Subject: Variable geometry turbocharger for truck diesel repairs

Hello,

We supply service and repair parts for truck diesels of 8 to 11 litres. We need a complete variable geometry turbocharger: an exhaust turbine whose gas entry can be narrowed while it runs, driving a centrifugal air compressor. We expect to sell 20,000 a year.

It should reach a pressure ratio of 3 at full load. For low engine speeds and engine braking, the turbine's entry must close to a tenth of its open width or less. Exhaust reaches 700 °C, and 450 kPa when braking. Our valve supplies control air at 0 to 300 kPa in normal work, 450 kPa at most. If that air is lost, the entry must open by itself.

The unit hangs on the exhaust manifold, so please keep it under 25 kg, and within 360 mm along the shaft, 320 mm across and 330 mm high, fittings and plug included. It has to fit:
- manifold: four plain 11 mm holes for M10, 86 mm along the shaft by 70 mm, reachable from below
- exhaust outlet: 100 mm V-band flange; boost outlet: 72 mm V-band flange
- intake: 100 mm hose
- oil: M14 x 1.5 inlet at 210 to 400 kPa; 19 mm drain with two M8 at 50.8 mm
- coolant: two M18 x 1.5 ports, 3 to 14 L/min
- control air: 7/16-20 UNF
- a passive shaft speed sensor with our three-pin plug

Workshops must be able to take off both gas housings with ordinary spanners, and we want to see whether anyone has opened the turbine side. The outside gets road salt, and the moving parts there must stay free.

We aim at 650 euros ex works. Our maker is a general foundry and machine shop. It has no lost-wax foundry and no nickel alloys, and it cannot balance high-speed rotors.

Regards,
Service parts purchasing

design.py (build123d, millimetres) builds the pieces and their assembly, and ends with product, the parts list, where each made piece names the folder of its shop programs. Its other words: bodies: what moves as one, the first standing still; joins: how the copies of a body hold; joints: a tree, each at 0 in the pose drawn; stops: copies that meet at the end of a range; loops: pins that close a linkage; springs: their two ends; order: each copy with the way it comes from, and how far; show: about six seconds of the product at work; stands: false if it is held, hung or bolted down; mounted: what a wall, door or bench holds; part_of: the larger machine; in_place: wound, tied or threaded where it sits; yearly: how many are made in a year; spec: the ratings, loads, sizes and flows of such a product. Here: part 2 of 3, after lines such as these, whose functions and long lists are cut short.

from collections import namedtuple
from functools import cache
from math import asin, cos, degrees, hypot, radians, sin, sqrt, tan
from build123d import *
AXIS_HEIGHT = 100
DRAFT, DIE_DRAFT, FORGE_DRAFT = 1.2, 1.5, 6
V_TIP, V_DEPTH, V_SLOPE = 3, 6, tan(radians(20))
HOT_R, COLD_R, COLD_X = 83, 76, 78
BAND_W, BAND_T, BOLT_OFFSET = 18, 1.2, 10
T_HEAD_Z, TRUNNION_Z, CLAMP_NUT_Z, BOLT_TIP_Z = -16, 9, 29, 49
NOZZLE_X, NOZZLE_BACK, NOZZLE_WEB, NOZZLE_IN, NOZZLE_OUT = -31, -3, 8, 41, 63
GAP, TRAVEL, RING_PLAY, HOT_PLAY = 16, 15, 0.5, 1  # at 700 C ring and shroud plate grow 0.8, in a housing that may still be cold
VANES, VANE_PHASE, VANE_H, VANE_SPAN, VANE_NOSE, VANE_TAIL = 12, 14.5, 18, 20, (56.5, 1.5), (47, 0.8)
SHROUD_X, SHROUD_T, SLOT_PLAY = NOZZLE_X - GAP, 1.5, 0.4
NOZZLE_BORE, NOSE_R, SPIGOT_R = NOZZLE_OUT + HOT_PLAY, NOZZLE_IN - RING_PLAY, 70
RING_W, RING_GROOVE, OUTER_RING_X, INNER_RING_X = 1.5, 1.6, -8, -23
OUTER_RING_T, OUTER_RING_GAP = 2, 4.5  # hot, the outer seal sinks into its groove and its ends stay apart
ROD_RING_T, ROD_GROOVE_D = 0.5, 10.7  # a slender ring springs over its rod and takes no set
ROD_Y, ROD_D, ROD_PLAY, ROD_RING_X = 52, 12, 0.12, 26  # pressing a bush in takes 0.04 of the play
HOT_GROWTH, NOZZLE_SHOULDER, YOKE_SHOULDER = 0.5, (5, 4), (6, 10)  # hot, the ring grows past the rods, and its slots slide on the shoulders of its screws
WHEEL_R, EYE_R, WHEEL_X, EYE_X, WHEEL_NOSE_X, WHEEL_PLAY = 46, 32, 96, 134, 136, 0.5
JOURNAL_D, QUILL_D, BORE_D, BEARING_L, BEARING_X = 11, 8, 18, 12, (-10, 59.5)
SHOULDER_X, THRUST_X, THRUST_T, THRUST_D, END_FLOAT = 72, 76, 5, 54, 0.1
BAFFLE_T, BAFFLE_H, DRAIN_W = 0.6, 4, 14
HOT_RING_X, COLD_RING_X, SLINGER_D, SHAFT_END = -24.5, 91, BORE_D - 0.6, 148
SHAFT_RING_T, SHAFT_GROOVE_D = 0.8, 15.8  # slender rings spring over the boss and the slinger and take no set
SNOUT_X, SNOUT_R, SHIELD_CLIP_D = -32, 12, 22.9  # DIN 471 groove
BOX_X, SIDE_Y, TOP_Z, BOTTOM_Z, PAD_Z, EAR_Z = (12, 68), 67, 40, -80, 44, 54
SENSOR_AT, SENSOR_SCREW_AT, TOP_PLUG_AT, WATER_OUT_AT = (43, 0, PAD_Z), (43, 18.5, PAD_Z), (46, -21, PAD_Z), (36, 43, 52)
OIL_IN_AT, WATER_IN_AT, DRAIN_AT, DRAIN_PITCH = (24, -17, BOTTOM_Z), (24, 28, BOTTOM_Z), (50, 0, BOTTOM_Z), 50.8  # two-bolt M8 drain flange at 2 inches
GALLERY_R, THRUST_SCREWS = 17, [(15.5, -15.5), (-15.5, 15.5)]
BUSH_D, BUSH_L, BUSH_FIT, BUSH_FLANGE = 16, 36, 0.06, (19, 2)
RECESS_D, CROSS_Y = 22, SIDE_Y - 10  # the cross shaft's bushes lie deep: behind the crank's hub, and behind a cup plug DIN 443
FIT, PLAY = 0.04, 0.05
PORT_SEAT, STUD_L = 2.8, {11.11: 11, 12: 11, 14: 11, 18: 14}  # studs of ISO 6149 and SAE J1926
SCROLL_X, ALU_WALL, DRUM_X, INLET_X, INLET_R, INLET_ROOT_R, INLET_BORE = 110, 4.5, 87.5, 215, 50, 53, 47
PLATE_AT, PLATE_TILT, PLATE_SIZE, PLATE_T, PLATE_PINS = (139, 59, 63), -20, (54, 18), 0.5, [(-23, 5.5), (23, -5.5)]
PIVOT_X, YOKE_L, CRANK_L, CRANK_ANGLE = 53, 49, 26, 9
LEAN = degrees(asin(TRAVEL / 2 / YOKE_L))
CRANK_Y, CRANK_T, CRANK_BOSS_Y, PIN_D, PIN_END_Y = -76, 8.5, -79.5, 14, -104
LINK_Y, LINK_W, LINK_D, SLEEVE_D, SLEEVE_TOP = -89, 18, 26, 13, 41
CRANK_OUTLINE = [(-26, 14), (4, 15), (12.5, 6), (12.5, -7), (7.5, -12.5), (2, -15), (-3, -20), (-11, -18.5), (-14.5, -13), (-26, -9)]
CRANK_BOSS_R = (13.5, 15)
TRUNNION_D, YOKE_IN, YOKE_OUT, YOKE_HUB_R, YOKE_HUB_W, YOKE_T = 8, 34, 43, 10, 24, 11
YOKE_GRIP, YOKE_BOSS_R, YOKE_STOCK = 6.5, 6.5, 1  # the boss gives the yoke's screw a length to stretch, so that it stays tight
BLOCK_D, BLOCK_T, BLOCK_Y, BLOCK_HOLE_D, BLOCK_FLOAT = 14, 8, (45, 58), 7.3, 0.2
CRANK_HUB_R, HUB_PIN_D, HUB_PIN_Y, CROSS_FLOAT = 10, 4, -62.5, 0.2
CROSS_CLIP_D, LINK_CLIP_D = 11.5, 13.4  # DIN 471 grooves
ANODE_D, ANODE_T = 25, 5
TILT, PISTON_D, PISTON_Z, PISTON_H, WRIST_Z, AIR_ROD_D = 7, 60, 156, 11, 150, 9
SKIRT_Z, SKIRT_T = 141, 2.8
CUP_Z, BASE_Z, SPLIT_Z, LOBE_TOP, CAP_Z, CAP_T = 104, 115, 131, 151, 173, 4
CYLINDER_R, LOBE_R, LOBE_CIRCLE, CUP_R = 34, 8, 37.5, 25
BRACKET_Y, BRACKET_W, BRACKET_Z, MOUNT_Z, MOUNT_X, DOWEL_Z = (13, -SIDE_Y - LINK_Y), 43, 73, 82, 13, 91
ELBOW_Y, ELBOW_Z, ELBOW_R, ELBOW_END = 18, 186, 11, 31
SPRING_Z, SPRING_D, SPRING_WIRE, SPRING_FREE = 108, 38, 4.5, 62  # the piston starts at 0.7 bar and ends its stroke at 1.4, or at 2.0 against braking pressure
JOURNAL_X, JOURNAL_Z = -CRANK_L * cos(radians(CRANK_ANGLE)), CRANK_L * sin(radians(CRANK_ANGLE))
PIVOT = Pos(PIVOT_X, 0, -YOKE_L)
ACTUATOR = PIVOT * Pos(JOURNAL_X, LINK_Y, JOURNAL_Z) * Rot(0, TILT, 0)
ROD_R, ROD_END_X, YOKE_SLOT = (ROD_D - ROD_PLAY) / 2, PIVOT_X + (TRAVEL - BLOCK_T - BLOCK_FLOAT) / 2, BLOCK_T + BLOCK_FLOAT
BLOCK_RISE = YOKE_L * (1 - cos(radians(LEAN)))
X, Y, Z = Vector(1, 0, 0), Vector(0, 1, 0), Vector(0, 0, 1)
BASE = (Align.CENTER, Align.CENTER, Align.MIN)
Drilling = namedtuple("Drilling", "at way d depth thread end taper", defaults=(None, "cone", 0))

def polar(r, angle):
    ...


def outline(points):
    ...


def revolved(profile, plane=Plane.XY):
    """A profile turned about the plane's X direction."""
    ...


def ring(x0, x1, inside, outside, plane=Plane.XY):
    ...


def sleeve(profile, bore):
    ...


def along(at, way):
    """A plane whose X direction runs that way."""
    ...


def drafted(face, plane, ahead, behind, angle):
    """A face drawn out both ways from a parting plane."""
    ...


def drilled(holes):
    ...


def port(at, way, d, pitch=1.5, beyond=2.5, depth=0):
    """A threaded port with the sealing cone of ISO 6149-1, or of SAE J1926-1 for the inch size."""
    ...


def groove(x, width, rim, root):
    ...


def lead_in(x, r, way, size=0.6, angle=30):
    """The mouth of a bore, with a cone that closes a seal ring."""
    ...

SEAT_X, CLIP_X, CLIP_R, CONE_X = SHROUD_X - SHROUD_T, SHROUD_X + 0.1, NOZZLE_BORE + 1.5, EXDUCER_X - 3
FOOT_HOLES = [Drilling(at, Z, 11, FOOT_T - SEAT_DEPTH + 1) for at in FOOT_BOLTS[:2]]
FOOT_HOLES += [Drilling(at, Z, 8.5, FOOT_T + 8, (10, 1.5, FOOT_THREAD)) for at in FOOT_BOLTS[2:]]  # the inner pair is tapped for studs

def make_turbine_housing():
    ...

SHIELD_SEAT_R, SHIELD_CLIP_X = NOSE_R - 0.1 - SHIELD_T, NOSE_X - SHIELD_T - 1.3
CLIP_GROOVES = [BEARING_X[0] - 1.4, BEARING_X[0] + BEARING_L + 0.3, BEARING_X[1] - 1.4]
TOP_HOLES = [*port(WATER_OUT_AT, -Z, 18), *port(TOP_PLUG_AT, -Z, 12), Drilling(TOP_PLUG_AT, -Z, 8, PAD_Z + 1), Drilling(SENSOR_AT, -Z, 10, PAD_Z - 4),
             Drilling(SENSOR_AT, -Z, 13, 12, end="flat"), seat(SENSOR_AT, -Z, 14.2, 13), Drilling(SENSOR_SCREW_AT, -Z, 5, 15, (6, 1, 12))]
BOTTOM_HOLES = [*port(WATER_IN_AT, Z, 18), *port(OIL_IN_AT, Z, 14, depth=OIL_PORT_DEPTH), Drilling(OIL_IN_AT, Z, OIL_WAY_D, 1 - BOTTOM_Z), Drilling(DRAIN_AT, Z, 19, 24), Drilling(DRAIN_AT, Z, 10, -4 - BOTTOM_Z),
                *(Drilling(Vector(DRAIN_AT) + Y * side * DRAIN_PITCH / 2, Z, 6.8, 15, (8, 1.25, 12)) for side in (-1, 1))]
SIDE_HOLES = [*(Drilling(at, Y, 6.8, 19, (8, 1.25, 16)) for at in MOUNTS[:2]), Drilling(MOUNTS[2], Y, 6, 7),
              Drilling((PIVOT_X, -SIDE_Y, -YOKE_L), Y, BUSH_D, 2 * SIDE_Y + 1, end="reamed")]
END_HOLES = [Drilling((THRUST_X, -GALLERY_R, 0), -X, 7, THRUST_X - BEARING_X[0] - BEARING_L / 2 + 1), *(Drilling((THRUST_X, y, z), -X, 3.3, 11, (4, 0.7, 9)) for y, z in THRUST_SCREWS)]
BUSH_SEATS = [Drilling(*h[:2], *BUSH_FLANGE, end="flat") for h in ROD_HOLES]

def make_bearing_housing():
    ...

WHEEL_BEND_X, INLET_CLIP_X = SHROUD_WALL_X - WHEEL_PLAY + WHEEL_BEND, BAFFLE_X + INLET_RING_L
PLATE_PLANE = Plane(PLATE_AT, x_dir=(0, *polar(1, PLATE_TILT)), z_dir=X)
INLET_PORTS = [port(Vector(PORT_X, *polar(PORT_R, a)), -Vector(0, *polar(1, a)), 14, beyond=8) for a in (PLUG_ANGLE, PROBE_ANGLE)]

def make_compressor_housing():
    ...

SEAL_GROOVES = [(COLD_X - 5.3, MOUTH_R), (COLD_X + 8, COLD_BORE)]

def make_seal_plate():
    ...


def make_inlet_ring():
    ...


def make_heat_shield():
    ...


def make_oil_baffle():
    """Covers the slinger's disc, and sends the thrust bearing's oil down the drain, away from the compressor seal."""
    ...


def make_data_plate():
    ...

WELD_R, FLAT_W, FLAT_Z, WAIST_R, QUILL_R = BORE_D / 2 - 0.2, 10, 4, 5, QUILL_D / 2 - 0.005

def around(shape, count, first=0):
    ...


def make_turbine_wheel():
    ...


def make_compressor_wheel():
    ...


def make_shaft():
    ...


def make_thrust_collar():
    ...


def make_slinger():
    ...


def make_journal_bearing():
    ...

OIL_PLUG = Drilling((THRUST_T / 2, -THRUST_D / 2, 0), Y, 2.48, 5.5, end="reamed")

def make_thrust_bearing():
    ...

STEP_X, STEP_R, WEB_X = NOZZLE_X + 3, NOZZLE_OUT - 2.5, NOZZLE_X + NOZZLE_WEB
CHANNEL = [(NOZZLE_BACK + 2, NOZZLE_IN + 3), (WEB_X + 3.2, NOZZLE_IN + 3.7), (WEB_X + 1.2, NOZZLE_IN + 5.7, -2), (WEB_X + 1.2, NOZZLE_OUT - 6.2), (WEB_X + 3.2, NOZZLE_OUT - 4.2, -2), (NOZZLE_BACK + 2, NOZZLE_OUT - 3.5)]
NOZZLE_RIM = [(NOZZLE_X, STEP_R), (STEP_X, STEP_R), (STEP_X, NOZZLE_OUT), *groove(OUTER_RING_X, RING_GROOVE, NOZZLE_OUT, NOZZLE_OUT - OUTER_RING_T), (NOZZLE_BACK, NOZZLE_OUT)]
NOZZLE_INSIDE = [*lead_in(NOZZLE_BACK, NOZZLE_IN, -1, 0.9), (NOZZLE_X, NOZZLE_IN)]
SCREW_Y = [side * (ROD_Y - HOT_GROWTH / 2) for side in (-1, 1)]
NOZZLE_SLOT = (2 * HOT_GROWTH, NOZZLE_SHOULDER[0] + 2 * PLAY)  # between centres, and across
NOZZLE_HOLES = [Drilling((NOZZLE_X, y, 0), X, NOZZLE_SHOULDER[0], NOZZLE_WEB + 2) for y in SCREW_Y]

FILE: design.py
NOZZLE_HOLES += [Drilling((NOZZLE_X, y, 0), X, 10, NOZZLE_WEB - NOZZLE_SHOULDER[1] + 2 * PLAY, end="flat") for y in SCREW_Y]
NOZZLE_HOLES += [Drilling((NOZZLE_X, *polar(ROD_Y, a)), X, 4, NOZZLE_WEB + 3) for a in range(0, 360, 360 // VANES) if a % 180]  # gas behind the ring balances the gas on its face

ROD_SEATS = [Drilling((WEB_X + 4, y, 0), -X, ROD_D + 2, 4, end="flat") for y in SCREW_Y]
VANE_ANGLES = [VANE_PHASE + 360 / VANES * k for k in range(VANES)]
PUSH_ROD = [(WEB_X, ROD_R), *groove(ROD_RING_X, RING_GROOVE, ROD_R, ROD_GROOVE_D / 2), (ROD_END_X, ROD_R)]
PUSH_ROD_HOLES = [Drilling((WEB_X, 0, 0), X, 3.3, 12, (4, 0.7, 10)), Drilling((ROD_END_X, 0, 0), -X, 4.2, 15.5, (5, 0.8, 13)),
                  Drilling((ROD_END_X, 0, 0), -X, YOKE_SHOULDER[0] + 0.1, YOKE_SHOULDER[1] - YOKE_SLOT, end="flat")]


def vane(play=0):
    """A vane's section: round nose outside, thin tail inside, leaning the way the gas swirls."""
    a, b = Vector(polar(VANE_NOSE[0], VANE_SPAN / 2)), Vector(polar(VANE_TAIL[0], -VANE_SPAN / 2))
    ra, rb, way = VANE_NOSE[1] + play, VANE_TAIL[1] + play, (b - a).normalized()
    left, right = (way.rotate(Axis.Z, side * (90 - degrees(asin((ra - rb) / (b - a).length)))) for side in (1, -1))
    with BuildSketch() as section:
        with BuildLine():
            ThreePointArc(a + left * ra, a - way * ra, a + right * ra)
            Line(a + right * ra, b + right * rb)
            ThreePointArc(b + right * rb, b + way * rb, b + left * rb)
            Line(b + left * rb, a + left * ra)
        make_face()
    return section.face()


def make_nozzle_ring():
    with BuildPart() as nozzle:
        add(revolved(NOZZLE_RIM + NOZZLE_INSIDE))
        add([revolved(CHANNEL), *drilled(NOZZLE_HOLES + ROD_SEATS)], mode=Mode.SUBTRACT)
        with BuildSketch(Plane.YZ.offset(NOZZLE_X)), Locations([(y, 0) for y in SCREW_Y]):
            SlotCenterToCenter(*NOZZLE_SLOT)
        extrude(amount=NOZZLE_WEB + 1, mode=Mode.SUBTRACT)
        with BuildSketch(Plane.YZ.offset(NOZZLE_X)):
            add([vane().rotate(Axis.Z, a) for a in VANE_ANGLES])
        extrude(amount=-VANE_H)
    return nozzle.part


SHROUD_R = (NOZZLE_IN + 0.4, NOZZLE_BORE - HOT_PLAY)  # room to grow when hot


def make_shroud_plate():
    with BuildPart() as plate:
        with BuildSketch():
            Circle(SHROUD_R[1])
            Circle(SHROUD_R[0], mode=Mode.SUBTRACT)
            add([vane(SLOT_PLAY).rotate(Axis.Z, a) for a in VANE_ANGLES], mode=Mode.SUBTRACT)
        extrude(amount=SHROUD_T)
    return plate.part


def make_push_rod():
    with BuildPart() as rod:
        add(sleeve(PUSH_ROD, 0))
        add(drilled(PUSH_ROD_HOLES), mode=Mode.SUBTRACT)
    return rod.part


BUSH_R, FLANGE_R = (BUSH_D + BUSH_FIT) / 2, BUSH_FLANGE[0] / 2 - 0.25
BUSH = [(0, FLANGE_R), (BUSH_FLANGE[1], FLANGE_R), (BUSH_FLANGE[1], BUSH_R), (BUSH_L - 1.5, BUSH_R), (BUSH_L, BUSH_R - 0.4)]


def make_bush():
    return revolved([*BUSH, *lead_in(BUSH_L, ROD_D / 2, -1), *lead_in(0, ROD_D / 2, 1)[::-1]])


YOKE_ARM = [(YOKE_HUB_W / 2 - 2, 7), (24, 10), (YOKE_OUT - 1, 27), (YOKE_OUT - 1, YOKE_L), (YOKE_IN - 1, YOKE_L), (YOKE_IN - 1, 35), (20, 21)]
YOKE_FACE_X = ROD_D / 2 + YOKE_GRIP
YOKE_BOSS_X = YOKE_FACE_X + YOKE_STOCK
YOKE_BORE = Drilling((0, -YOKE_HUB_W / 2 - 3, 0), Y, ROD_D, YOKE_HUB_W + 8, end="reamed")
YOKE_EYES = Drilling((0, -YOKE_OUT - 1, YOKE_L), Y, TRUNNION_D, 2 * YOKE_OUT + 2.5, end="reamed")
YOKE_SPOT, YOKE_SCREW_HOLE = Drilling((YOKE_BOSS_X, 0, 0), -X, 2 * YOKE_BOSS_R + 2, YOKE_STOCK, end="flat"), Drilling((YOKE_FACE_X, 0, 0), -X, 6.1, YOKE_FACE_X - 2)


def barrel(y, z, radius, length):
    """A forged boss along Y in the parting plane, its ends drafted."""
    with BuildPart() as boss:
        add(ring(-length / 2, length / 2, 0, radius, along((0, y, z), Y)))
        add(drafted(Pos(y, z) * Face.make_rect(length - 0.2, 4 * radius), Plane.YZ, radius + 1, radius + 1, FORGE_DRAFT), mode=Mode.INTERSECT)
    return boss.part


@cache
def yoke_forging():
    with BuildSketch() as arms:
        add(outline([(0, 2), *YOKE_ARM, (0, 16), *((-y, z) for y, z in YOKE_ARM[::-1])]))
        fillet([v for v in arms.vertices() if 9 < v.Y < YOKE_L], 12)
    with BuildPart() as yoke:
        add(drafted(arms.face(), Plane.YZ, YOKE_T / 2, YOKE_T / 2, FORGE_DRAFT))
        add(barrel(0, 0, YOKE_HUB_R, YOKE_HUB_W))
        with BuildSketch(Plane.YZ.offset(YOKE_BOSS_X)):
            Circle(YOKE_BOSS_R)
        extrude(amount=-YOKE_BOSS_X, taper=-FORGE_DRAFT)
        add([barrel(side * (YOKE_OUT + YOKE_IN - 2) / 2, YOKE_L, 8, YOKE_OUT - YOKE_IN + 4) for side in (-1, 1)])
    return yoke.part


def make_yoke():
    with BuildPart() as yoke:
        add(yoke_forging())
        add(drilled([YOKE_BORE, YOKE_SPOT, YOKE_SCREW_HOLE, YOKE_EYES]), mode=Mode.SUBTRACT)
    return yoke.part


TRUNNION_R = (TRUNNION_D - PLAY) / 2
BLOCK = [(YOKE_IN - 1, TRUNNION_R - 0.5), (YOKE_IN - 0.5, TRUNNION_R), (BLOCK_Y[0], TRUNNION_R), (BLOCK_Y[0], BLOCK_D / 2), (BLOCK_Y[1], BLOCK_D / 2)]
BLOCK_HOLE = Drilling((ROD_Y, 0, BLOCK_T / 2), -Z, BLOCK_HOLE_D, BLOCK_T + 1)

def make_yoke_block():
    """Swivels in the yoke's eye, and slides between the push rod's end and the head of its screw."""
    with BuildPart() as swivel:
        add(sleeve(BLOCK, 0))
        with Locations([(ROD_Y, 0, side * BLOCK_T) for side in (-1, 1)]):
            Box(2 * BLOCK_D, BLOCK_D, BLOCK_T, mode=Mode.SUBTRACT)
        add(drilled([BLOCK_HOLE]), mode=Mode.SUBTRACT)
    return swivel.part


SOCKET_Y, KNURL_Y, KNURL_R = CRANK_Y + 1.5, -CROSS_Y - CROSS_FLOAT / 2, ROD_D / 2 - 0.01  # the end in the crank is knurled and pinned
CROSS_SEAL_Y, CROSS_CLIP_Y = -CROSS_Y + 6, CROSS_Y + CROSS_FLOAT / 2
CROSS_SHAFT = [(SOCKET_Y, KNURL_R - 0.5), (SOCKET_Y + 0.8, KNURL_R), (KNURL_Y, KNURL_R), (KNURL_Y, ROD_R), *groove(CROSS_SEAL_Y, 2, ROD_R, ROD_D / 2 - 1.2),
               *groove(CROSS_CLIP_Y, 1.1, ROD_R, CROSS_CLIP_D / 2), (CROSS_Y + 2.7, ROD_R), (CROSS_Y + 3.2, ROD_R - 0.5)]
CROSS_HOLES = [Drilling((0, 0, ROD_D / 2), -Z, 5, ROD_D + 3, (6, 1, ROD_D + 2)), Drilling((HUB_PIN_Y, 0, ROD_D / 2), -Z, HUB_PIN_D, ROD_D + 1)]


def make_cross_shaft():
    with BuildPart() as shaft:
        add(sleeve(CROSS_SHAFT, 0))
        add(drilled(CROSS_HOLES), mode=Mode.SUBTRACT)
    return shaft.part


CRANK_BACK = Plane((0, CRANK_Y + CRANK_T, 0), x_dir=X, z_dir=-Y)
JOURNAL = along((JOURNAL_X, 0, JOURNAL_Z), Y)
LINK_CLIP_Y = LINK_Y - LINK_W / 2 - 1.3
CRANK_HUB, YOKE_OUTWARD = along((0, 0, 0), Y), X.rotate(Axis.Y, LEAN)
CRANK_HOLES = [Drilling((0, KNURL_Y, 0), -Y, ROD_D - 0.1, KNURL_Y - SOCKET_Y, end="bored"), Drilling((0, KNURL_Y, 0), -Y, 7, KNURL_Y - CRANK_Y + 1)]
HUB_PIN_HOLE = Drilling(Y * HUB_PIN_Y + YOKE_OUTWARD * CRANK_HUB_R, -YOKE_OUTWARD, HUB_PIN_D, 2 * CRANK_HUB_R + 1)
JOURNAL_HOLE = Drilling((JOURNAL_X, PIN_END_Y, JOURNAL_Z), Y, 6.8, 22, (8, 1.25, 18))
PIN_R = (PIN_D - 0.07) / 2  # d9, for the bush of ISO 3547
CRANK_PIN = [(PIN_END_Y, PIN_R), *groove(LINK_CLIP_Y, 1.1, PIN_R, LINK_CLIP_D / 2), (CRANK_BOSS_Y, PIN_R)]


def crank_forging():
    with BuildSketch() as lever:
        add(outline(CRANK_OUTLINE))
        fillet([v for v in lever.vertices() if v.X > JOURNAL_X], 4)
    with BuildPart() as crank:
        add(drafted(lever.face(), CRANK_BACK, CRANK_T, 0, FORGE_DRAFT))
        add(revolved([(CRANK_BOSS_Y, 0), (CRANK_BOSS_Y, CRANK_BOSS_R[0]), (CRANK_Y + CRANK_T, CRANK_BOSS_R[1]), (CRANK_Y + CRANK_T, 0)], JOURNAL))
    return crank.part


def make_crank():
    with BuildPart() as crank:
        add(crank_forging())
        add(revolved([(PIN_END_Y, 0), *CRANK_PIN, (CRANK_BOSS_Y, 0)], JOURNAL))
        add(ring(CRANK_Y + CRANK_T, KNURL_Y, 0, CRANK_HUB_R, CRANK_HUB))
        add(drilled([*CRANK_HOLES, JOURNAL_HOLE, HUB_PIN_HOLE]), mode=Mode.SUBTRACT)
    return crank.part

ANODE = [(0, 4.3), (0, ANODE_D / 2), (ANODE_T - 1, ANODE_D / 2 - 0.1), (ANODE_T, ANODE_D / 2 - 1.1, -1), (ANODE_T, 4.5)]


def make_anode():
    return revolved(ANODE)


# ---------------------------------------------------------------- actuator

UPRIGHT = Plane((0, 0, 0), x_dir=Z, z_dir=Y)  # profiles about Z are (z, radius)
LOBES = [polar(LOBE_CIRCLE, a) for a in range(45, 360, 90)]
ROOF_Z, ELBOW_AT = CAP_Z - CAP_T, (0, ELBOW_END, ELBOW_Z)
LOBE_HOLES = [Drilling((*p, SPLIT_Z), Z, 4.2, 14, (5, 0.8, 11.5)) for p in LOBES]
AIR_PORT = port(ELBOW_AT, -Y, 11.11, 1.27, 3.5)  # 7/16-20 UNF
AIR_WAY = [(ROOF_Z - 1, 0), (ROOF_Z - 1, 6.8), (ELBOW_Z, 6), (ELBOW_Z + 6, 0, 6)]
BASE_HOLES = [Drilling((*p, BASE_Z), Z, 5.5, SPLIT_Z - BASE_Z + 1) for p in LOBES]
BRACKET_HOLES = [Drilling((x, BRACKET_Y[1], z), -Y, d, BRACKET_Y[1] - BRACKET_Y[0] + 1) for x, z, d in ((-MOUNT_X, MOUNT_Z, 9), (MOUNT_X, MOUNT_Z, 9), (0, DOWEL_Z, 6.1))]
PISTON_R, PISTON_TOP, PISTON_BOSS_R, BOSS_END = PISTON_D / 2 - 0.08, PISTON_Z + PISTON_H, 10, WRIST_Z - 6
PISTON_RIM = [(SKIRT_Z, PISTON_R), *groove(PISTON_Z + 4, 4.15, PISTON_R, PISTON_D / 2 - 2.5), (PISTON_TOP - 0.5, PISTON_R), (PISTON_TOP, PISTON_R - 0.5)]
SPRING_SEAT = PISTON_TOP - 5
PISTON_UNDER = [(PISTON_TOP, 0), (SPRING_SEAT, 0), (SPRING_SEAT, 4.9), (BOSS_END, 5.4), (BOSS_END, PISTON_BOSS_R - 0.5), (SPRING_SEAT - 1.5, PISTON_BOSS_R), (SPRING_SEAT, PISTON_BOSS_R + 1.5, 1.5), (SPRING_SEAT, SPRING_D / 2 + 0.3),
                (PISTON_Z + 2, SPRING_D / 2 + 0.7), (PISTON_Z + 2, SPRING_D / 2 + 2.5), (SPRING_SEAT, SPRING_D / 2 + 2.9), (SPRING_SEAT, PISTON_D / 2 - 5.7), (PISTON_Z + 1, PISTON_D / 2 - 5.3),  # a recess round the spring's rim keeps the walls even
                (PISTON_Z - 1, PISTON_R - SKIRT_T - 0.5), (SKIRT_Z, PISTON_R - SKIRT_T)]
WRIST_D, WRIST_L, LINK_THREAD = 4, 18, 16
AIR_ROD = [(SLEEVE_TOP - LINK_THREAD, 3.2), (SLEEVE_TOP - LINK_THREAD + 0.8, 4), (SLEEVE_TOP - 2.5, 4), (SLEEVE_TOP - 2.5, 3.1), (SLEEVE_TOP, 3.1), (SLEEVE_TOP, AIR_ROD_D / 2), (WRIST_Z + 5.5, AIR_ROD_D / 2), (WRIST_Z + 6, AIR_ROD_D / 2 - 0.5)]
LINK_HOLES = [Drilling((0, -LINK_W / 2, 0), Y, BUSH_D, LINK_W + 1, end="reamed"), Drilling((0, 0, SLEEVE_TOP), -Z, 6.8, LINK_THREAD + 6, (8, 1.25, LINK_THREAD + 2))]


def lobed(radius, lobe):
    with BuildSketch() as shape:
        Circle(radius)
        with PolarLocations(LOBE_CIRCLE - 4, 4, 45):
            SlotCenterToCenter(8, 2 * lobe)
        fillet([v for v in shape.vertices() if abs(hypot(v.X, v.Y) - radius) < 0.01 and min(abs(v.X), abs(v.Y)) > 1], 4)
    return shape.face()


@cache
def body_casting():
    with BuildPart() as body:
        add(drafted(lobed(CYLINDER_R, LOBE_R), Plane.XY.offset(SPLIT_Z), CAP_Z - SPLIT_Z, 0, 2))
        add(revolved([(SPLIT_Z, 0), (SPLIT_Z, 49), (LOBE_TOP - 2, 49), (LOBE_TOP + 2, 42), (CAP_Z - 9, 33.5), (CAP_Z - 4, 32.2), (CAP_Z, 28, 4.5), (CAP_Z, 0)], UPRIGHT), mode=Mode.INTERSECT)
        add(revolved([(CAP_Z - 12, 0), (CAP_Z - 12, ELBOW_R - 4), (CAP_Z - 2, ELBOW_R + 0.4), (ELBOW_Z, ELBOW_R), (ELBOW_Z + ELBOW_R, 0, ELBOW_R)], along((0, ELBOW_Y, 0), Z)))
        add(revolved([(ELBOW_Y, 0), (ELBOW_Y, ELBOW_R - 0.6), (ELBOW_END + 1, ELBOW_R - 1.2), (ELBOW_END + 1, 0)], along((0, 0, ELBOW_Z), Y)))
        with BuildPart():  # blend at the elbow's root
            add(sleeve([(CAP_Z - 1, ELBOW_R + 2.5), (CAP_Z, ELBOW_R + 2.5), (CAP_Z + 2.5, ELBOW_R, -3)], 0).moved(along((0, ELBOW_Y, 0), Z).location))
            with Locations((0, 0, CAP_Z - 1)):
                Cone(CYLINDER_R - 5, CYLINDER_R - 7, 4, align=BASE, mode=Mode.INTERSECT)
    return body.part


def make_actuator_body():
    with BuildPart() as body:
        add(body_casting())
        add(revolved([(SPLIT_Z, 0), (SPLIT_Z, PISTON_D / 2 + 0.6), (SPLIT_Z + 0.6 / tan(radians(30)), PISTON_D / 2), (ROOF_Z, PISTON_D / 2), (ROOF_Z, 0)], UPRIGHT), mode=Mode.SUBTRACT)
        add(revolved(AIR_WAY, along((0, ELBOW_Y - 1, 0), Z)), mode=Mode.SUBTRACT)
        add(ring(0, 5, 0, ELBOW_R, along(ELBOW_AT, Y)), mode=Mode.SUBTRACT)
        for cut in drilled(LOBE_HOLES + AIR_PORT):
            add(cut, mode=Mode.SUBTRACT)
    return body.part


@cache
def base_casting():
    with BuildPart() as base:
        add(drafted(lobed(CYLINDER_R + 1, LOBE_R + 0.9), Plane.XY.offset(SPLIT_Z), 0, SPLIT_Z - BASE_Z, DIE_DRAFT))
        add(revolved([(CUP_Z, 0), (CUP_Z, CUP_R - 2), (CUP_Z + 2, CUP_R, 2), (BASE_Z, CUP_R + 0.3), (BASE_Z, 0)], UPRIGHT))
        with BuildPart() as bracket:
            with BuildSketch(Plane.XZ), Locations((0, BRACKET_Z)):
                Trapezoid(BRACKET_W + 2, BASE_Z - BRACKET_Z, 90 - DIE_DRAFT, rotation=180, align=(Align.CENTER, Align.MAX))
                fillet(vertices().group_by(Axis.Y)[0], 6)
            extrude(amount=-CUP_R)
            with BuildSketch(Plane.YZ):
                Polygon((BRACKET_Y[0] - 1.6, BASE_Z), (BRACKET_Y[0] - 0.5, BRACKET_Z), (BRACKET_Y[1] + 0.5, BRACKET_Z), (BRACKET_Y[1] + 1.6, BASE_Z), align=None)
            extrude(amount=BRACKET_W, both=True, mode=Mode.INTERSECT)
            add(revolved([(BRACKET_Z, 0), (BRACKET_Z, LOBE_CIRCLE - 5.8), (BASE_Z, LOBE_CIRCLE - 4.6), (BASE_Z, 0)], UPRIGHT), mode=Mode.INTERSECT)  # room for the screw heads
    return base.part


SPRING_CUP = [(CUP_Z, 0), (CUP_Z, 5.5), (SPRING_Z, 5.7), (SPRING_Z, SPRING_D / 2 + 0.5), (SPRING_Z + 1.5, SPRING_D / 2 + 2, 1.5), (BASE_Z + 3, SPRING_D / 2 + 2.5), (BASE_Z + 6, PISTON_D / 2 + 0.5), (SPLIT_Z, PISTON_D / 2 + 1), (SPLIT_Z, 0)]


def make_actuator_base():
    with BuildPart() as base:
        add(base_casting())
        with Locations((0, BRACKET_Y[0] - 2, CUP_Z), (0, BRACKET_Y[1] + 2, CUP_Z)):
            Box(2 * BRACKET_W, 4, CUP_Z, align=(Align.CENTER, Align.CENTER, Align.MAX), mode=Mode.SUBTRACT)  # both faces of the bracket are milled
        add([revolved(SPRING_CUP, UPRIGHT), *drilled(BASE_HOLES + BRACKET_HOLES)], mode=Mode.SUBTRACT)
    return base.part


def wrist_hole(d, r):
    return Drilling((0, -r, WRIST_Z), Y, d, 2 * r + 2)


def make_piston():
    with BuildPart() as piston:
        add(revolved(PISTON_RIM + PISTON_UNDER, UPRIGHT))
        add(drilled([wrist_hole(WRIST_D, PISTON_D / 2)]), mode=Mode.SUBTRACT)
    return piston.part


def make_actuator_rod():
    with BuildPart() as rod:
        add(revolved([(AIR_ROD[0][0], 0), *AIR_ROD, (AIR_ROD[-1][0], 0)], UPRIGHT))
        add(drilled([wrist_hole(WRIST_D + PLAY, AIR_ROD_D / 2)]), mode=Mode.SUBTRACT)
    return rod.part


def make_end_link():
    with BuildPart() as link:
        add(ring(-LINK_W / 2, LINK_W / 2, 0, LINK_D / 2, along((0, 0, 0), Y)))
        Cylinder(SLEEVE_D / 2, SLEEVE_TOP, align=BASE)
        add(drilled(LINK_HOLES), mode=Mode.SUBTRACT)
    return link.part


def make_spring():
    return ring(0, SPRING_SEAT - SPRING_Z, SPRING_D / 2 - SPRING_WIRE, SPRING_D / 2, UPRIGHT)


CLIP_H, CLIP_OUT, CLIP_AF, CLIP_RIB = 6, 8.5, 10.2, 0.3
CLIP_HOLE = Drilling((0, -CLIP_OUT - 3.5, 4.2), Y, 1.6, 2.5)  # for a sealing wire


def clip_moulding():
    with BuildPart() as clip:
        Cone(CLIP_OUT, CLIP_OUT - 0.1, CLIP_H, align=BASE)
        with BuildSketch(), Locations((0, -CLIP_OUT - 0.5)):
            RectangleRounded(9, 6, 0.5)
        extrude(amount=CLIP_H, taper=1)
        with BuildSketch(Plane.XY.offset(CLIP_H)):
            Circle(CLIP_OUT - 1.4)
            with Locations((0, -CLIP_OUT + 0.5)):
                Rectangle(6.2, 5)
        extrude(amount=-CLIP_H / 2, taper=1, mode=Mode.SUBTRACT)
        with BuildSketch():
            RegularPolygon(CLIP_AF / 2, 6, major_radius=False)
            with PolarLocations(CLIP_AF / 2, 3, 30):
                RegularPolygon(CLIP_RIB, 4, mode=Mode.SUBTRACT)  # ribs that the nut crushes
        extrude(amount=CLIP_H, mode=Mode.SUBTRACT)
    return clip.part


def make_tamper_clip():
    with BuildPart() as clip:
        add(clip_moulding())
        add(drilled([CLIP_HOLE]), mode=Mode.SUBTRACT)
    return clip.part


# ---------------------------------------------------------------- bought parts

def make_clamp(r):
    """V-band clamp: three V segments under a strap, whose loops hold a T-bolt and a trunnion."""
    y, top, grip = -r - BOLT_OFFSET, r + 1 + BAND_T, V_DEPTH - 1
    inner = [(V_TIP + grip * V_SLOPE, r - grip), (V_TIP - V_SLOPE, r + 1)]
    outer = [(inner[1][0] + BAND_T, top), (inner[0][0] + BAND_T + 0.1, r - grip)]
    half = inner[::-1] + outer[::-1]
    with BuildPart() as clamp:
        with BuildSketch(Plane.XY.rotated((183, 0, 0))):
            add(outline(half + [(-x, radius) for x, radius in half[::-1]]))
        segment = revolve(axis=Axis.X, revolution_arc=117, mode=Mode.PRIVATE)
        add(around(segment, 3))
        with BuildSketch(Plane.YZ):
            Circle(top + BAND_T)
            with Locations((-r, (T_HEAD_Z + TRUNNION_Z) / 2)):
                Rectangle(r, 2 * (TRUNNION_Z - T_HEAD_Z), mode=Mode.SUBTRACT)
            for z, side in ((TRUNNION_Z, 1), (T_HEAD_Z, -1)):
                lap, end = 182 - side * 30, 182 - side * 39
                add(outline([(y - 5.2, z + side * 2.5), (y + 4.8, z - side * 3.1), polar(top - 1, lap + side * 12), polar(top, end), polar(top + 2 * BAND_T, end), (*polar(top + 2 * BAND_T, lap), -side * (top + 2 * BAND_T))]))
                with Locations((y, z)):
                    Circle(5.8)
                add(outline([(y - 1.5, z + side * 6.3), (y + 4.6, z + side * 4), polar(top + BAND_T, lap + side * 5)]), mode=Mode.SUBTRACT)
            Circle(top - 0.05, mode=Mode.SUBTRACT)
        extrude(amount=BAND_W / 2, both=True)
        with Locations((0, y - 5, 4)):
            Box(9.4, 21.6, 64, mode=Mode.SUBTRACT)
        with Locations([Plane((0, y, z), z_dir=X) for z in (T_HEAD_Z, TRUNNION_Z)]):
            Cylinder(4.3, BAND_W + 1)
            with Locations((0, 0, -BAND_W / 2), (0, 0, BAND_W / 2)):
                Cylinder(3.1, 3, mode=Mode.SUBTRACT)
        add(revolved([(T_HEAD_Z, 0), (T_HEAD_Z, 3), (TRUNNION_Z, 3), (TRUNNION_Z, 4), (CLAMP_NUT_Z - 3, 4), (CLAMP_NUT_Z - 3, 5.3), (CLAMP_NUT_Z, 5.3), (CLAMP_NUT_Z, 3),
                      (BOLT_TIP_Z - 0.5, 3), (BOLT_TIP_Z, 2.5), (BOLT_TIP_Z, 0)], along((0, y, 0), Z)))
    return clamp.part


def hexagon(flats, z0, z1):
    with BuildPart() as head:
        with BuildSketch(Plane.XY.offset(z0)):
            RegularPolygon(flats / 2, 6, major_radius=False)
        extrude(amount=z1 - z0)
        add(revolved([(z0, 0), (z0, 0.6 * flats), (z1 - 0.06 * flats, 0.6 * flats), (z1, 0.49 * flats), (z1, 0)], UPRIGHT), mode=Mode.INTERSECT)
    return head.part


def make_nut(d, flats, height, flange=0):
    with BuildPart() as nut:
        add(hexagon(flats, 0, height))
        if flange:
            add(revolved([(0, 0), (0, flange / 2), (1.2, flange / 2), (2.4, flats / 2), (2.4, 0)], UPRIGHT))
        Hole(d / 2)
    return nut.part


def make_flange_screw(d, length, flats, height, flange):
    with BuildPart() as screw:
        add(revolved([(-length, 0), (-length, d / 2 - 0.6), (0.6 - length, d / 2), (0, d / 2), (0, flange / 2), (1, flange / 2), (2, flats / 2), (2, 0)], UPRIGHT))
        add(hexagon(flats, 1, height))
    return screw.part


def make_cap_screw(d, length, head, height, key, shoulder=(0, 0)):
    with BuildPart() as screw:
        Cylinder(head / 2, height, align=BASE)
        for diameter, reach in ((d, length + shoulder[1]), shoulder):
            if reach:
                add(ring(-reach, 0, 0, diameter / 2, UPRIGHT))
        with BuildSketch(Plane.XY.offset(height)):
            RegularPolygon(key / 2, 6, major_radius=False)
        extrude(amount=-0.55 * height, mode=Mode.SUBTRACT)
    return screw.part


def make_fitting(d, flats, height, nose=(), bore=0, probe=0, socket=0):
    """A plug, adapter or sensor with an O-ring stud; nose lists (diameter, length) above its hexagon."""
    neck = d / 2 - (0.93 if d < 12 else 1.15)
    with BuildPart() as fitting:
        add(revolved([(-STUD_L[d], 0), (-STUD_L[d], d / 2), (-PORT_SEAT, d / 2), (-PORT_SEAT, neck), (0, neck), (0, flats / 2), (height if socket else 1.2, flats / 2), (height if socket else 1.2, 0)], UPRIGHT))
        if socket:
            with BuildSketch(Plane.XY.offset(height)):
                RegularPolygon(socket / 2, 6, major_radius=False)
            extrude(amount=-height, mode=Mode.SUBTRACT)
        else:
            add(hexagon(flats, 1, height))
        for diameter, length in nose:
            add(ring(height, height + length, 0, diameter / 2, UPRIGHT))
            height += length
        if probe:
            add(ring(-probe, 0, 0, 2.5, UPRIGHT))
        if bore:
            Hole(bore / 2)
    return fitting.part


SENSOR_FLANGE, SENSOR_TOP, SENSOR_SEAL_Z, LEAD_END, LEAD_TOP = 7, 24, -5, 18, 75


def make_speed_sensor():
    with BuildPart() as sensor:
        with BuildSketch():
            Circle(10.5)
            with Locations((0, (SENSOR_SCREW_AT[1]) / 2)):
                SlotCenterToCenter(SENSOR_SCREW_AT[1], 14, rotation=90)
            with Locations((0, SENSOR_SCREW_AT[1])):
                Circle(3.3, mode=Mode.SUBTRACT)
        extrude(amount=SENSOR_FLANGE)
        tip = WAIST_R + 1 - PAD_Z
        add(revolved([(tip, 0), (tip, 4.5), (-10, 4.5), (-10, 6.45), *groove(SENSOR_SEAL_Z - 1, 2, 6.45, 5.3), (0, 6.45), (0, 7.8), (17.5, 7.8), (19, 6.3), (19, 0)], UPRIGHT))
        add(hexagon(9, 19, SENSOR_TOP))
        add(ring(LEAD_END, SENSOR_TOP, 0, 1.3, UPRIGHT), mode=Mode.SUBTRACT)
    return sensor.part


def make_sensor_lead():
    """The sensor's lead, with its sealed three-pin plug."""
    with BuildPart() as lead:
        add(revolved([(LEAD_END, 0), (LEAD_END, 1.3), (LEAD_TOP, 1.3), (LEAD_TOP, 3.9), *groove(LEAD_TOP + 1.5, 3.5, 3.9, 3), (LEAD_TOP + 6.5, 3.9), (LEAD_TOP + 6.5, 3), (LEAD_TOP + 8, 3), (LEAD_TOP + 8, 0)], UPRIGHT))
        for z, wide, long in ((8, 8.5, 8.5), (17, 8.5, 8.5), (26, 11, 19), (42, 11, 19)):
            with BuildSketch(Plane.XY.offset(LEAD_TOP + z)):
                RectangleRounded(wide, long, 1.5)
        loft(ruled=True)
        with BuildSketch(Plane.XY.offset(LEAD_TOP + 42)):
            RectangleRounded(8.5, 16.5, 2)
        extrude(amount=23)
        with BuildSketch(Plane.XY.offset(LEAD_TOP + 65)):
            SlotOverall(27, 13, rotation=90)
        extrude(amount=10)
        with BuildSketch(Plane.XY.offset(LEAD_TOP + 75)):
            SlotOverall(25, 11, rotation=90)
        extrude(amount=-9, mode=Mode.SUBTRACT)
        with Locations([(0, y, LEAD_TOP + 66) for y in (-6, 0, 6)]):
            Cylinder(0.75, 3, align=BASE)
    return lead.part


def make_o_ring(bore, cord):
    return Torus((bore + cord) / 2, cord / 2)


def make_split_ring(inside, outside, width, gap=0.3):
    with BuildPart() as split_ring:
        add(ring(0, width, inside / 2, outside / 2, UPRIGHT))
        with Locations((outside / 2, 0, 0)):
            Box(outside - inside + 2, gap, 3 * width, mode=Mode.SUBTRACT)
    return split_ring.part


def make_pin(d, length, bore=0):
    return ring(0, length, bore / 2, d / 2, UPRIGHT)


def make_cup_plug(d, height):
    return revolved([(0, 0), (0, d / 2 - 2), (2, d / 2, -2), (height, d / 2), (height, d / 2 - 1), (2, d / 2 - 1), (1, d / 2 - 2, 1), (1, 0)], UPRIGHT)


def make_drive_screw():
    return revolved([(-4.8, 0), (-4.8, 1.25), (0, 1.25), (0, 2), (1.6, 0, -2.05)], UPRIGHT)


def at(point, way=Z):
    """A place whose Z axis runs that way."""
    return Location(Plane(point, z_dir=way))


if __name__ == "__main__":
    core = Pos(0, 0, AXIS_HEIGHT)
    air, pivot, yoke = core * ACTUATOR, core * PIVOT, core * PIVOT * Rot(0, LEAN, 0)
    on_axis = lambda x, y=0: core * at((x, y, 0), X)

    ports = {"top": core * at(TOP_PLUG_AT), "oil": core * at(OIL_IN_AT, -Z), "water": core * at(WATER_IN_AT, -Z), "air": air * at(ELBOW_AT, Y),
             "plug": core * at(INLET_PORTS[0][0].at, -INLET_PORTS[0][0].way), "probe": core * at(INLET_PORTS[1][0].at, -INLET_PORTS[1][0].way)}
    port_ring = lambda name, bore, cord=2.2: ports[name] * Pos(0, 0, -cord / 2 - 0.1) * make_o_ring(bore, cord)
    nuts = [core * Pos(x, -r - BOLT_OFFSET, CLAMP_NUT_Z) * Rot(0, 0, 40) for x, r in ((0, HOT_R), (COLD_X, COLD_R))]
    bush, push_rod, journal_bearing, m8 = make_bush(), make_push_rod(), make_journal_bearing(), make_flange_screw(8, 20, 10, 8.5, 17)
    ring_play = (RING_GROOVE - RING_W) / 2
    assembly = Compound(children=[
        core * make_turbine_housing(),  # Turbine housing-1
        core * make_bearing_housing(),  # Bearing housing-1
        core * make_compressor_housing(),  # Compressor housing-1
        core * make_clamp(HOT_R),  # Turbine clamp-1
        core * Pos(COLD_X, 0, 0) * make_clamp(COLD_R),  # Compressor clamp-1
        *[place * make_nut(6, 10, 6) for place in nuts],  # Clamp nut
        nuts[0] * Pos(0, 0, 1) * make_tamper_clip(),  # Tamper clip-1
        core * make_seal_plate(),  # Seal plate-1
        on_axis(SEAL_GROOVES[0][0] + 3.15 / 2) * make_o_ring(122, 2.5),  # Oil seal-1
        on_axis(SEAL_GROOVES[1][0] + 3.15 / 2) * make_o_ring(122, 2.5),  # Air seal-1
        core * make_heat_shield(),  # Heat shield-1
        on_axis(SHIELD_CLIP_X + 0.05) * make_split_ring(SHIELD_CLIP_D, 29, 1.2, 3),  # Shield clip-1
        core * make_inlet_ring(),  # Inlet ring-1
        on_axis(INLET_CLIP_X + ring_play) * make_split_ring(2 * INLET_BORE - 3, 2 * INLET_BORE + 2, RING_W, 8),  # Inlet clip-1
        core * PLATE_PLANE.location * make_data_plate(),  # Data plate-1
        *[core * PLATE_PLANE.location * Pos(*p, PLATE_T) * make_drive_screw() for p in PLATE_PINS],  # Drive screw
        core * make_turbine_wheel(),  # Turbine wheel-1
        core * make_shaft(),  # Shaft-1
        core * make_thrust_collar(),  # Thrust collar-1
        core * make_slinger(),  # Slinger-1
        core * make_compressor_wheel(),  # Compressor wheel-1
        on_axis(WHEEL_NOSE_X) * make_nut(QUILL_D, 13, 9.4, 17.9),  # Wheel nut-1
        *[core * Pos(x, 0, 0) * journal_bearing for x in BEARING_X],  # Journal bearing
        *[on_axis(x + 0.05) * make_split_ring(15, BORE_D + 1, 1, 4) for x in CLIP_GROOVES],  # Bearing clip
        core * Pos(THRUST_X, 0, 0) * make_thrust_bearing(),  # Thrust bearing-1
        core * Pos(THRUST_X, 0, 0) * at(OIL_PLUG.at, Y) * make_pin(2.5, 5),  # Oil way plug-1
        core * Pos(THRUST_X + THRUST_T + BAFFLE_H + BAFFLE_T, 0, 0) * Rot(0, 0, 180) * make_oil_baffle(),  # Oil baffle-1
        *[core * at((THRUST_X + THRUST_T + BAFFLE_T, y, z), X) * make_cap_screw(4, 12, 7, 4, 3) for y, z in THRUST_SCREWS],  # Thrust screw

        on_axis(HOT_RING_X + ring_play) * make_split_ring(BORE_D - 2 * SHAFT_RING_T, BORE_D, RING_W),  # Turbine seal ring-1
        on_axis(COLD_RING_X + ring_play) * make_split_ring(BORE_D - 2 * SHAFT_RING_T, BORE_D, RING_W),  # Compressor seal ring-1
        core * make_nozzle_ring(),  # Nozzle ring-1
        on_axis(OUTER_RING_X + ring_play) * make_split_ring(2 * (NOZZLE_BORE - OUTER_RING_T), 2 * NOZZLE_BORE, RING_W, OUTER_RING_GAP),  # Outer nozzle seal-1
        on_axis(INNER_RING_X + ring_play) * make_split_ring(2 * NOZZLE_IN - 4, 2 * NOZZLE_IN, RING_W, 1.5),  # Inner nozzle seal-1
        core * Plane.YZ.offset(SEAT_X).location * make_shroud_plate(),  # Shroud plate-1
        on_axis(CLIP_X) * make_split_ring(2 * STEP_R + 2, 2 * CLIP_R, RING_W, 12),  # Shroud ring-1
        *[core * Pos(0, y, 0) * push_rod for y in (-ROD_Y, ROD_Y)],  # Push rod
        *[on_axis(ROD_RING_X + ring_play, y) * make_split_ring(ROD_D - 2 * ROD_RING_T, ROD_D, RING_W) for y in (-ROD_Y, ROD_Y)],  # Rod seal ring
        *[core * at((WEB_X - NOZZLE_SHOULDER[1], y, 0), -X) * make_cap_screw(4, 8, 9, 4, 2.5, NOZZLE_SHOULDER) for y in (-ROD_Y, ROD_Y)],  # Nozzle screw
        *[on_axis(ROD_END_X + YOKE_SLOT, y) * make_cap_screw(5, 9.5, 10, 4.5, 3, YOKE_SHOULDER) for y in (-ROD_Y, ROD_Y)],  # Shoulder screw
        *[core * along(h.at, h.way).location * bush for h in BUSH_SEATS],  # Bush
        *[pivot * along((0, side * CROSS_Y, 0), Y * -side).location * bush for side in (-1, 1)],  # Bush
        yoke * make_yoke(),  # Yoke-1
        *[core * Plane((PIVOT_X + TRAVEL / 2, 0, -BLOCK_RISE), x_dir=Y * side, z_dir=X).location * make_yoke_block() for side in (-1, 1)],  # Yoke block
        yoke * at((YOKE_FACE_X, 0, 0), X) * make_cap_screw(6, 16, 10, 6, 5),  # Yoke screw-1
        pivot * at(HUB_PIN_HOLE.at, HUB_PIN_HOLE.way) * make_pin(HUB_PIN_D, 2 * CRANK_HUB_R, 2.4),  # Hub pin-1
        yoke * Location(Plane((0, 0, 0), x_dir=Y, z_dir=X)) * make_cross_shaft(),  # Cross shaft-1
        pivot * at((0, CROSS_SEAL_Y + 1, 0), Y) * make_o_ring(9.5, 1.5),  # Cross shaft seal-1
        pivot * at((0, SIDE_Y - 6, 0), Y) * make_cup_plug(RECESS_D + 0.1, 6),  # Cup plug-1
        pivot * at((0, CROSS_CLIP_Y + 0.05, 0), Y) * make_split_ring(CROSS_CLIP_D, 16, 1, 2),  # Cross shaft clip-1
        pivot * make_crank(),  # Crank-1
        pivot * at((JOURNAL_X, LINK_CLIP_Y + 0.05, JOURNAL_Z), Y) * make_split_ring(LINK_CLIP_D, 19, 1, 2),  # Link clip-1
        pivot * Pos(JOURNAL_X, PIN_END_Y, JOURNAL_Z) * Rot(0, 0, -90) * make_anode(),  # Anode-1
        pivot * at((JOURNAL_X, PIN_END_Y - ANODE_T, JOURNAL_Z), -Y) * m8,  # Flange screw-1
        *[air * at((x, BRACKET_Y[0], MOUNT_Z), -Y) * m8 for x in (-MOUNT_X, MOUNT_X)],  # Flange screw
        air * at((0, BRACKET_Y[1] + 6, DOWEL_Z), -Y) * make_pin(6, 12, 3.6),  # Roll pin-1
        air * make_actuator_body(),  # Actuator body-1
        air * make_actuator_base(),  # Actuator base-1
        *[air * at((*p, BASE_Z), -Z) * make_cap_screw(5, 25, 8.5, 5, 4) for p in LOBES],  # Body screw
        air * make_piston(),  # Piston-1
        air * Pos(0, 0, PISTON_Z + 4 + 4.15 / 2) * make_o_ring(PISTON_D - 5.5, 3),  # Piston seal-1
        air * at((0, -WRIST_L / 2, WRIST_Z), Y) * make_pin(WRIST_D, WRIST_L, 2.4),  # Wrist pin-1
        air * Pos(0, 0, SPRING_Z) * make_spring(),  # Spring-1
        air * make_actuator_rod(),  # Actuator rod-1
        air * make_end_link(),  # End link-1
        air * at((0, -7.5, 0), Y) * make_pin(BUSH_D + BUSH_FIT, 15, PIN_D),  # Link bush-1
        core * Pos(SENSOR_AT) * make_speed_sensor(),  # Speed sensor-1
        core * Pos(SENSOR_AT) * make_sensor_lead(),  # Sensor lead-1
        core * Pos(SENSOR_AT) * Pos(0, 0, SENSOR_SEAL_Z) * make_o_ring(10.5, 1.5),  # Sensor seal-1
        core * Pos(SENSOR_SCREW_AT) * Pos(0, 0, SENSOR_FLANGE) * make_flange_screw(6, 16, 8, 6.9, 13.6),  # Sensor screw-1
        ports["top"] * make_fitting(12, 17, 7.5),  # Top plug-1
        ports["oil"] * make_fitting(14, 19, 8, [(17.5, 11)], bore=7.5),  # Oil adapter-1
        ports["water"] * make_fitting(18, 24, 8, [(20.6, 12)], bore=11),  # Water adapter-1
        ports["air"] * make_fitting(11.11, 15.9, 6.5, [(14.3, 9)], bore=4.5),  # Air adapter-1
        ports["plug"] * make_fitting(14, 19, 5, socket=6),  # Pressure plug-1
        ports["probe"] * make_fitting(14, 20.6, 8, [(12, 4), (14.5, 15)], probe=20),  # Temperature sensor-1
        port_ring("top", 9.3),  # O-ring M12-1
        *[port_ring(name, 11.3) for name in ("oil", "plug", "probe")],  # O-ring M14
        port_ring("water", 15.3),  # O-ring M18-1
        port_ring("air", 8.92, 1.83),  # Air adapter seal-1
    ])


def made(name, material, finish, **more):
    return {name: {"folder": name.lower().replace(" ", "_"), "material": material, "finish": finish, **more}}


def thread(d, pitch, start, end, male=True, x=0, y=0):
    return {"male": male, "d": d, "pitch": pitch, "from": [x, y, start], "to": [x, y, end]}


def tapped(holes):
    return [{"male": False, "d": h.thread[0], "pitch": h.thread[1], "from": Vector(h.at), "to": Vector(h.at) + Vector(h.way) * h.thread[2]} for h in holes if h.thread]


def screwed(d, pitch, start, end, **more):
    return [{"male": True, "d": d, "pitch": pitch, "from": start, "to": end, **more}]


def bought(name, finish="zinc steel", material="steel", **more):
    return {"bought": name, "finish": finish, "material": material, **more}


def fitting(name, d, pitch=1.5):
    return bought(name, threads=[thread(d, pitch, -PORT_SEAT, -STUD_L[d])])


def clamp(r):
    return bought(f"V-band clamp {2 * r} with M6 T-bolt", "stainless steel", "stainless steel", flexible=True, threads=[thread(6, 1, CLAMP_NUT_Z, BOLT_TIP_Z, y=-r - BOLT_OFFSET)])


def rubber(size, grade=""):
    return bought(f"O-ring {size} FKM{grade}", "black rubber", "rubber FKM")


def springy(name):
    return bought(name, "blackened steel", "spring steel", flexible=True)


def heatproof(name):
    return bought(name + ", heat-resistant alloy", "stainless steel", "stainless spring steel", flexible=True)


def shoulder_screw(name, d, pitch, shoulder, length, *look):
    return bought(name + ", with locking thread", *look, threads=[thread(d, pitch, -shoulder[1], -shoulder[1] - length)])


def put(way, travel, *copies):
    return {"put": list(copies), "from": way, "travel": travel}


def group(name, first, *steps):
    return {"group": name, "steps": [{"put": [first]}, *steps]}


def world(place, *point):
    return (Pos(0, 0, AXIS_HEIGHT) * place * Pos(*point)).position


def sealed(name, seal, way, travel=25):
    return [group(name, name + "-1", put(-way, 40, seal)), put(way, travel, "@" + name)]


UP, HERE = Z.rotate(Axis.Y, TILT), Pos()
SWING = 2 * LEAN
BLOCKS = [(k, world(PIVOT * Rot(0, LEAN, 0), 0, side * YOKE_OUT, YOKE_L)) for k, side in ((1, -1), (2, 1))]
SENSOR = "speed sensor, variable reluctance, with lead and 3-pin plug"
product = {
    "name": "Variable geometry turbocharger", "yearly": 20000, "part_of": "truck diesel engine", "stands": False, "mounted": ["Turbine housing-1"],
    "pieces": {
        **made("Turbine housing", "ductile iron SiMo", "cast iron", threads=tapped(FOOT_HOLES)),
        **made("Bearing housing", "cast iron", "cast iron", threads=tapped(TOP_HOLES + BOTTOM_HOLES + SIDE_HOLES + END_HOLES)),
        **made("Compressor housing", "aluminium A356", "aluminium", threads=tapped(INLET_PORTS[0] + INLET_PORTS[1])),
        **made("Seal plate", "aluminium A380", "aluminium"),
        **made("Heat shield", "stainless steel 304", "stainless steel"),
        **made("Inlet ring", "stainless steel 304", "stainless steel"),
        **made("Data plate", "aluminium 5052-H32", "aluminium"),
        **made("Tamper clip", "stainless steel 316", "stainless steel"),
        "Turbine wheel": bought("turbine wheel to drawing, lost-wax casting in nickel alloy 713C", "stainless steel", "nickel alloy 713C", grams=359),
        **made("Shaft", "alloy steel 42CrMo4", "steel", threads=screwed(QUILL_D, 1, (SHAFT_END, 0, 0), (WHEEL_NOSE_X - 1, 0, 0), left=True)),
        **made("Thrust collar", "alloy steel 42CrMo4", "steel"),
        **made("Slinger", "alloy steel 42CrMo4", "steel"),
        **made("Compressor wheel", "aluminium 2618-T61", "aluminium"),
        **made("Journal bearing", "phosphor bronze", "bronze"),
        **made("Thrust bearing", "sintered bronze", "bronze"),
        **made("Oil baffle", "steel DC01", "steel"),
        **made("Nozzle ring", "stainless steel 316", "stainless steel"),
        **made("Shroud plate", "stainless steel 316", "stainless steel"),
        **made("Push rod", "stainless steel 420", "stainless steel", threads=tapped(PUSH_ROD_HOLES)),
        **made("Bush", "cast iron", "cast iron"),
        **made("Yoke", "steel C45", "steel"),
        **made("Yoke block", "phosphor bronze", "bronze"),
        **made("Cross shaft", "stainless steel 420", "stainless steel", threads=tapped(CROSS_HOLES)),
        **made("Crank", "steel C45", "zinc steel", threads=tapped([JOURNAL_HOLE])),
        **made("Anode", "zinc", "zinc"),
        **made("Actuator body", "aluminium A356", "aluminium", threads=tapped(LOBE_HOLES + AIR_PORT)),
        **made("Actuator base", "aluminium A356", "aluminium"),
        **made("Piston", "aluminium A380", "aluminium"),
        **made("Spring", "spring steel", "blackened steel"),
        **made("Actuator rod", "stainless steel 303", "stainless steel", threads=screwed(8, 1.25, (0, 0, AIR_ROD[0][0]), (0, 0, SLEEVE_TOP - 2.5))),
        **made("End link", "steel C45", "zinc steel", threads=tapped(LINK_HOLES)),
        "Turbine clamp": clamp(HOT_R), "Compressor clamp": clamp(COLD_R),  # strap, segments, bolt and trunnion are drawn as one
        "Clamp nut": bought("all-metal lock nut DIN 980 M6", threads=[thread(6, 1, 0, 6, male=False)]),
        "Wheel nut": bought("all-metal flange lock nut DIN 6927 M8x1 left-hand", threads=[{**thread(QUILL_D, 1, 0, 9.4, male=False), "left": True}]),
        "Thrust screw": {"bought": "ISO4762 M4x12"}, "Yoke screw": {"bought": "ISO4762 M6x16"}, "Body screw": {"bought": "ISO4762 M5x25"},  # these, the flange screws and the actuator rod take thread locker

        "Oil way plug": {"bought": "ISO2338 2.5x5"}, "Cup plug": bought("cup plug DIN 443 22"), "Hub pin": bought("spring pin ISO 8752 4x20", "blackened steel"), "Wrist pin": bought("coiled spring pin ISO 8750 4x18", "blackened steel"),
        "Flange screw": bought("hexagon flange screw ISO 15071 M8x20", threads=[thread(8, 1.25, 0, -20)]),
        "Sensor screw": bought("hexagon flange screw ISO 15071 M6x16", threads=[thread(6, 1, 0, -16)]),
        "Shoulder screw": shoulder_screw("shoulder screw ISO 7379 6x10 M5", 5, 0.8, YOKE_SHOULDER, 9.5, "blackened steel"),
        "Nozzle screw": shoulder_screw("heat-resistant shoulder screw 5x4 M4", 4, 0.7, NOZZLE_SHOULDER, 8, "stainless steel", "stainless steel"),
        "Drive screw": bought("round head drive screw type U, 2.5x4.8", threads=[thread(2.5, -0.8, 0, -4.8)]), "Roll pin": bought("spring pin ISO 8752 6x12", "blackened steel"),
        "Link bush": bought("wrapped plain bush ISO 3547 14x16x15", "bronze", "bronze"),
        "Bearing clip": springy("snap ring 18x1"), "Cross shaft clip": springy("circlip DIN 471 12x1"), "Link clip": springy("circlip DIN 471 14x1"),
        "Inlet clip": springy("bowed snap ring 94x1.5"),  # its bow presses the inlet ring on its seat; drawn flat
        "Shield clip": heatproof("circlip DIN 471 24x1.2"), "Shroud ring": heatproof("snap ring 128x1.5"),
        "Turbine seal ring": heatproof("piston ring 18x1.5x0.8"), "Compressor seal ring": heatproof("piston ring 18x1.5x0.8"),
        "Rod seal ring": heatproof("piston ring 12x1.5x0.5"), "Outer nozzle seal": heatproof("piston ring 128x1.5x2"), "Inner nozzle seal": heatproof("piston ring 82x1.5"),
        "Oil seal": rubber("122x2.5"), "Air seal": rubber("122x2.5"), "Cross shaft seal": rubber("9.5x1.5"), "Piston seal": rubber("54.5x3"), "Sensor seal": rubber("10.5x1.5"),
        "O-ring M12": rubber("9.3x2.2"), "O-ring M14": rubber("11.3x2.2"), "O-ring M18": rubber("15.3x2.2", ", peroxide cured for coolant"), "Air adapter seal": rubber("8.92x1.83"),
        "Speed sensor": bought(SENSOR, "stainless steel", "stainless steel", grams=45), "Sensor lead": bought(SENSOR, "black plastic", "PA6-GF30", grams=15),
        "Top plug": fitting("hexagon plug ISO 6149 M12x1.5", 12), "Pressure plug": fitting("socket plug ISO 6149 M14x1.5", 14),
        "Oil adapter": fitting("face seal adapter M14x1.5 to 11/16-16 UN", 14), "Water adapter": fitting("face seal adapter M18x1.5 to 13/16-16 UN", 18),
        "Air adapter": fitting("face seal adapter 7/16-20 UNF to 9/16-18 UNF", 11.11, 1.27), "Temperature sensor": fitting("air temperature sensor M14x1.5", 14)},
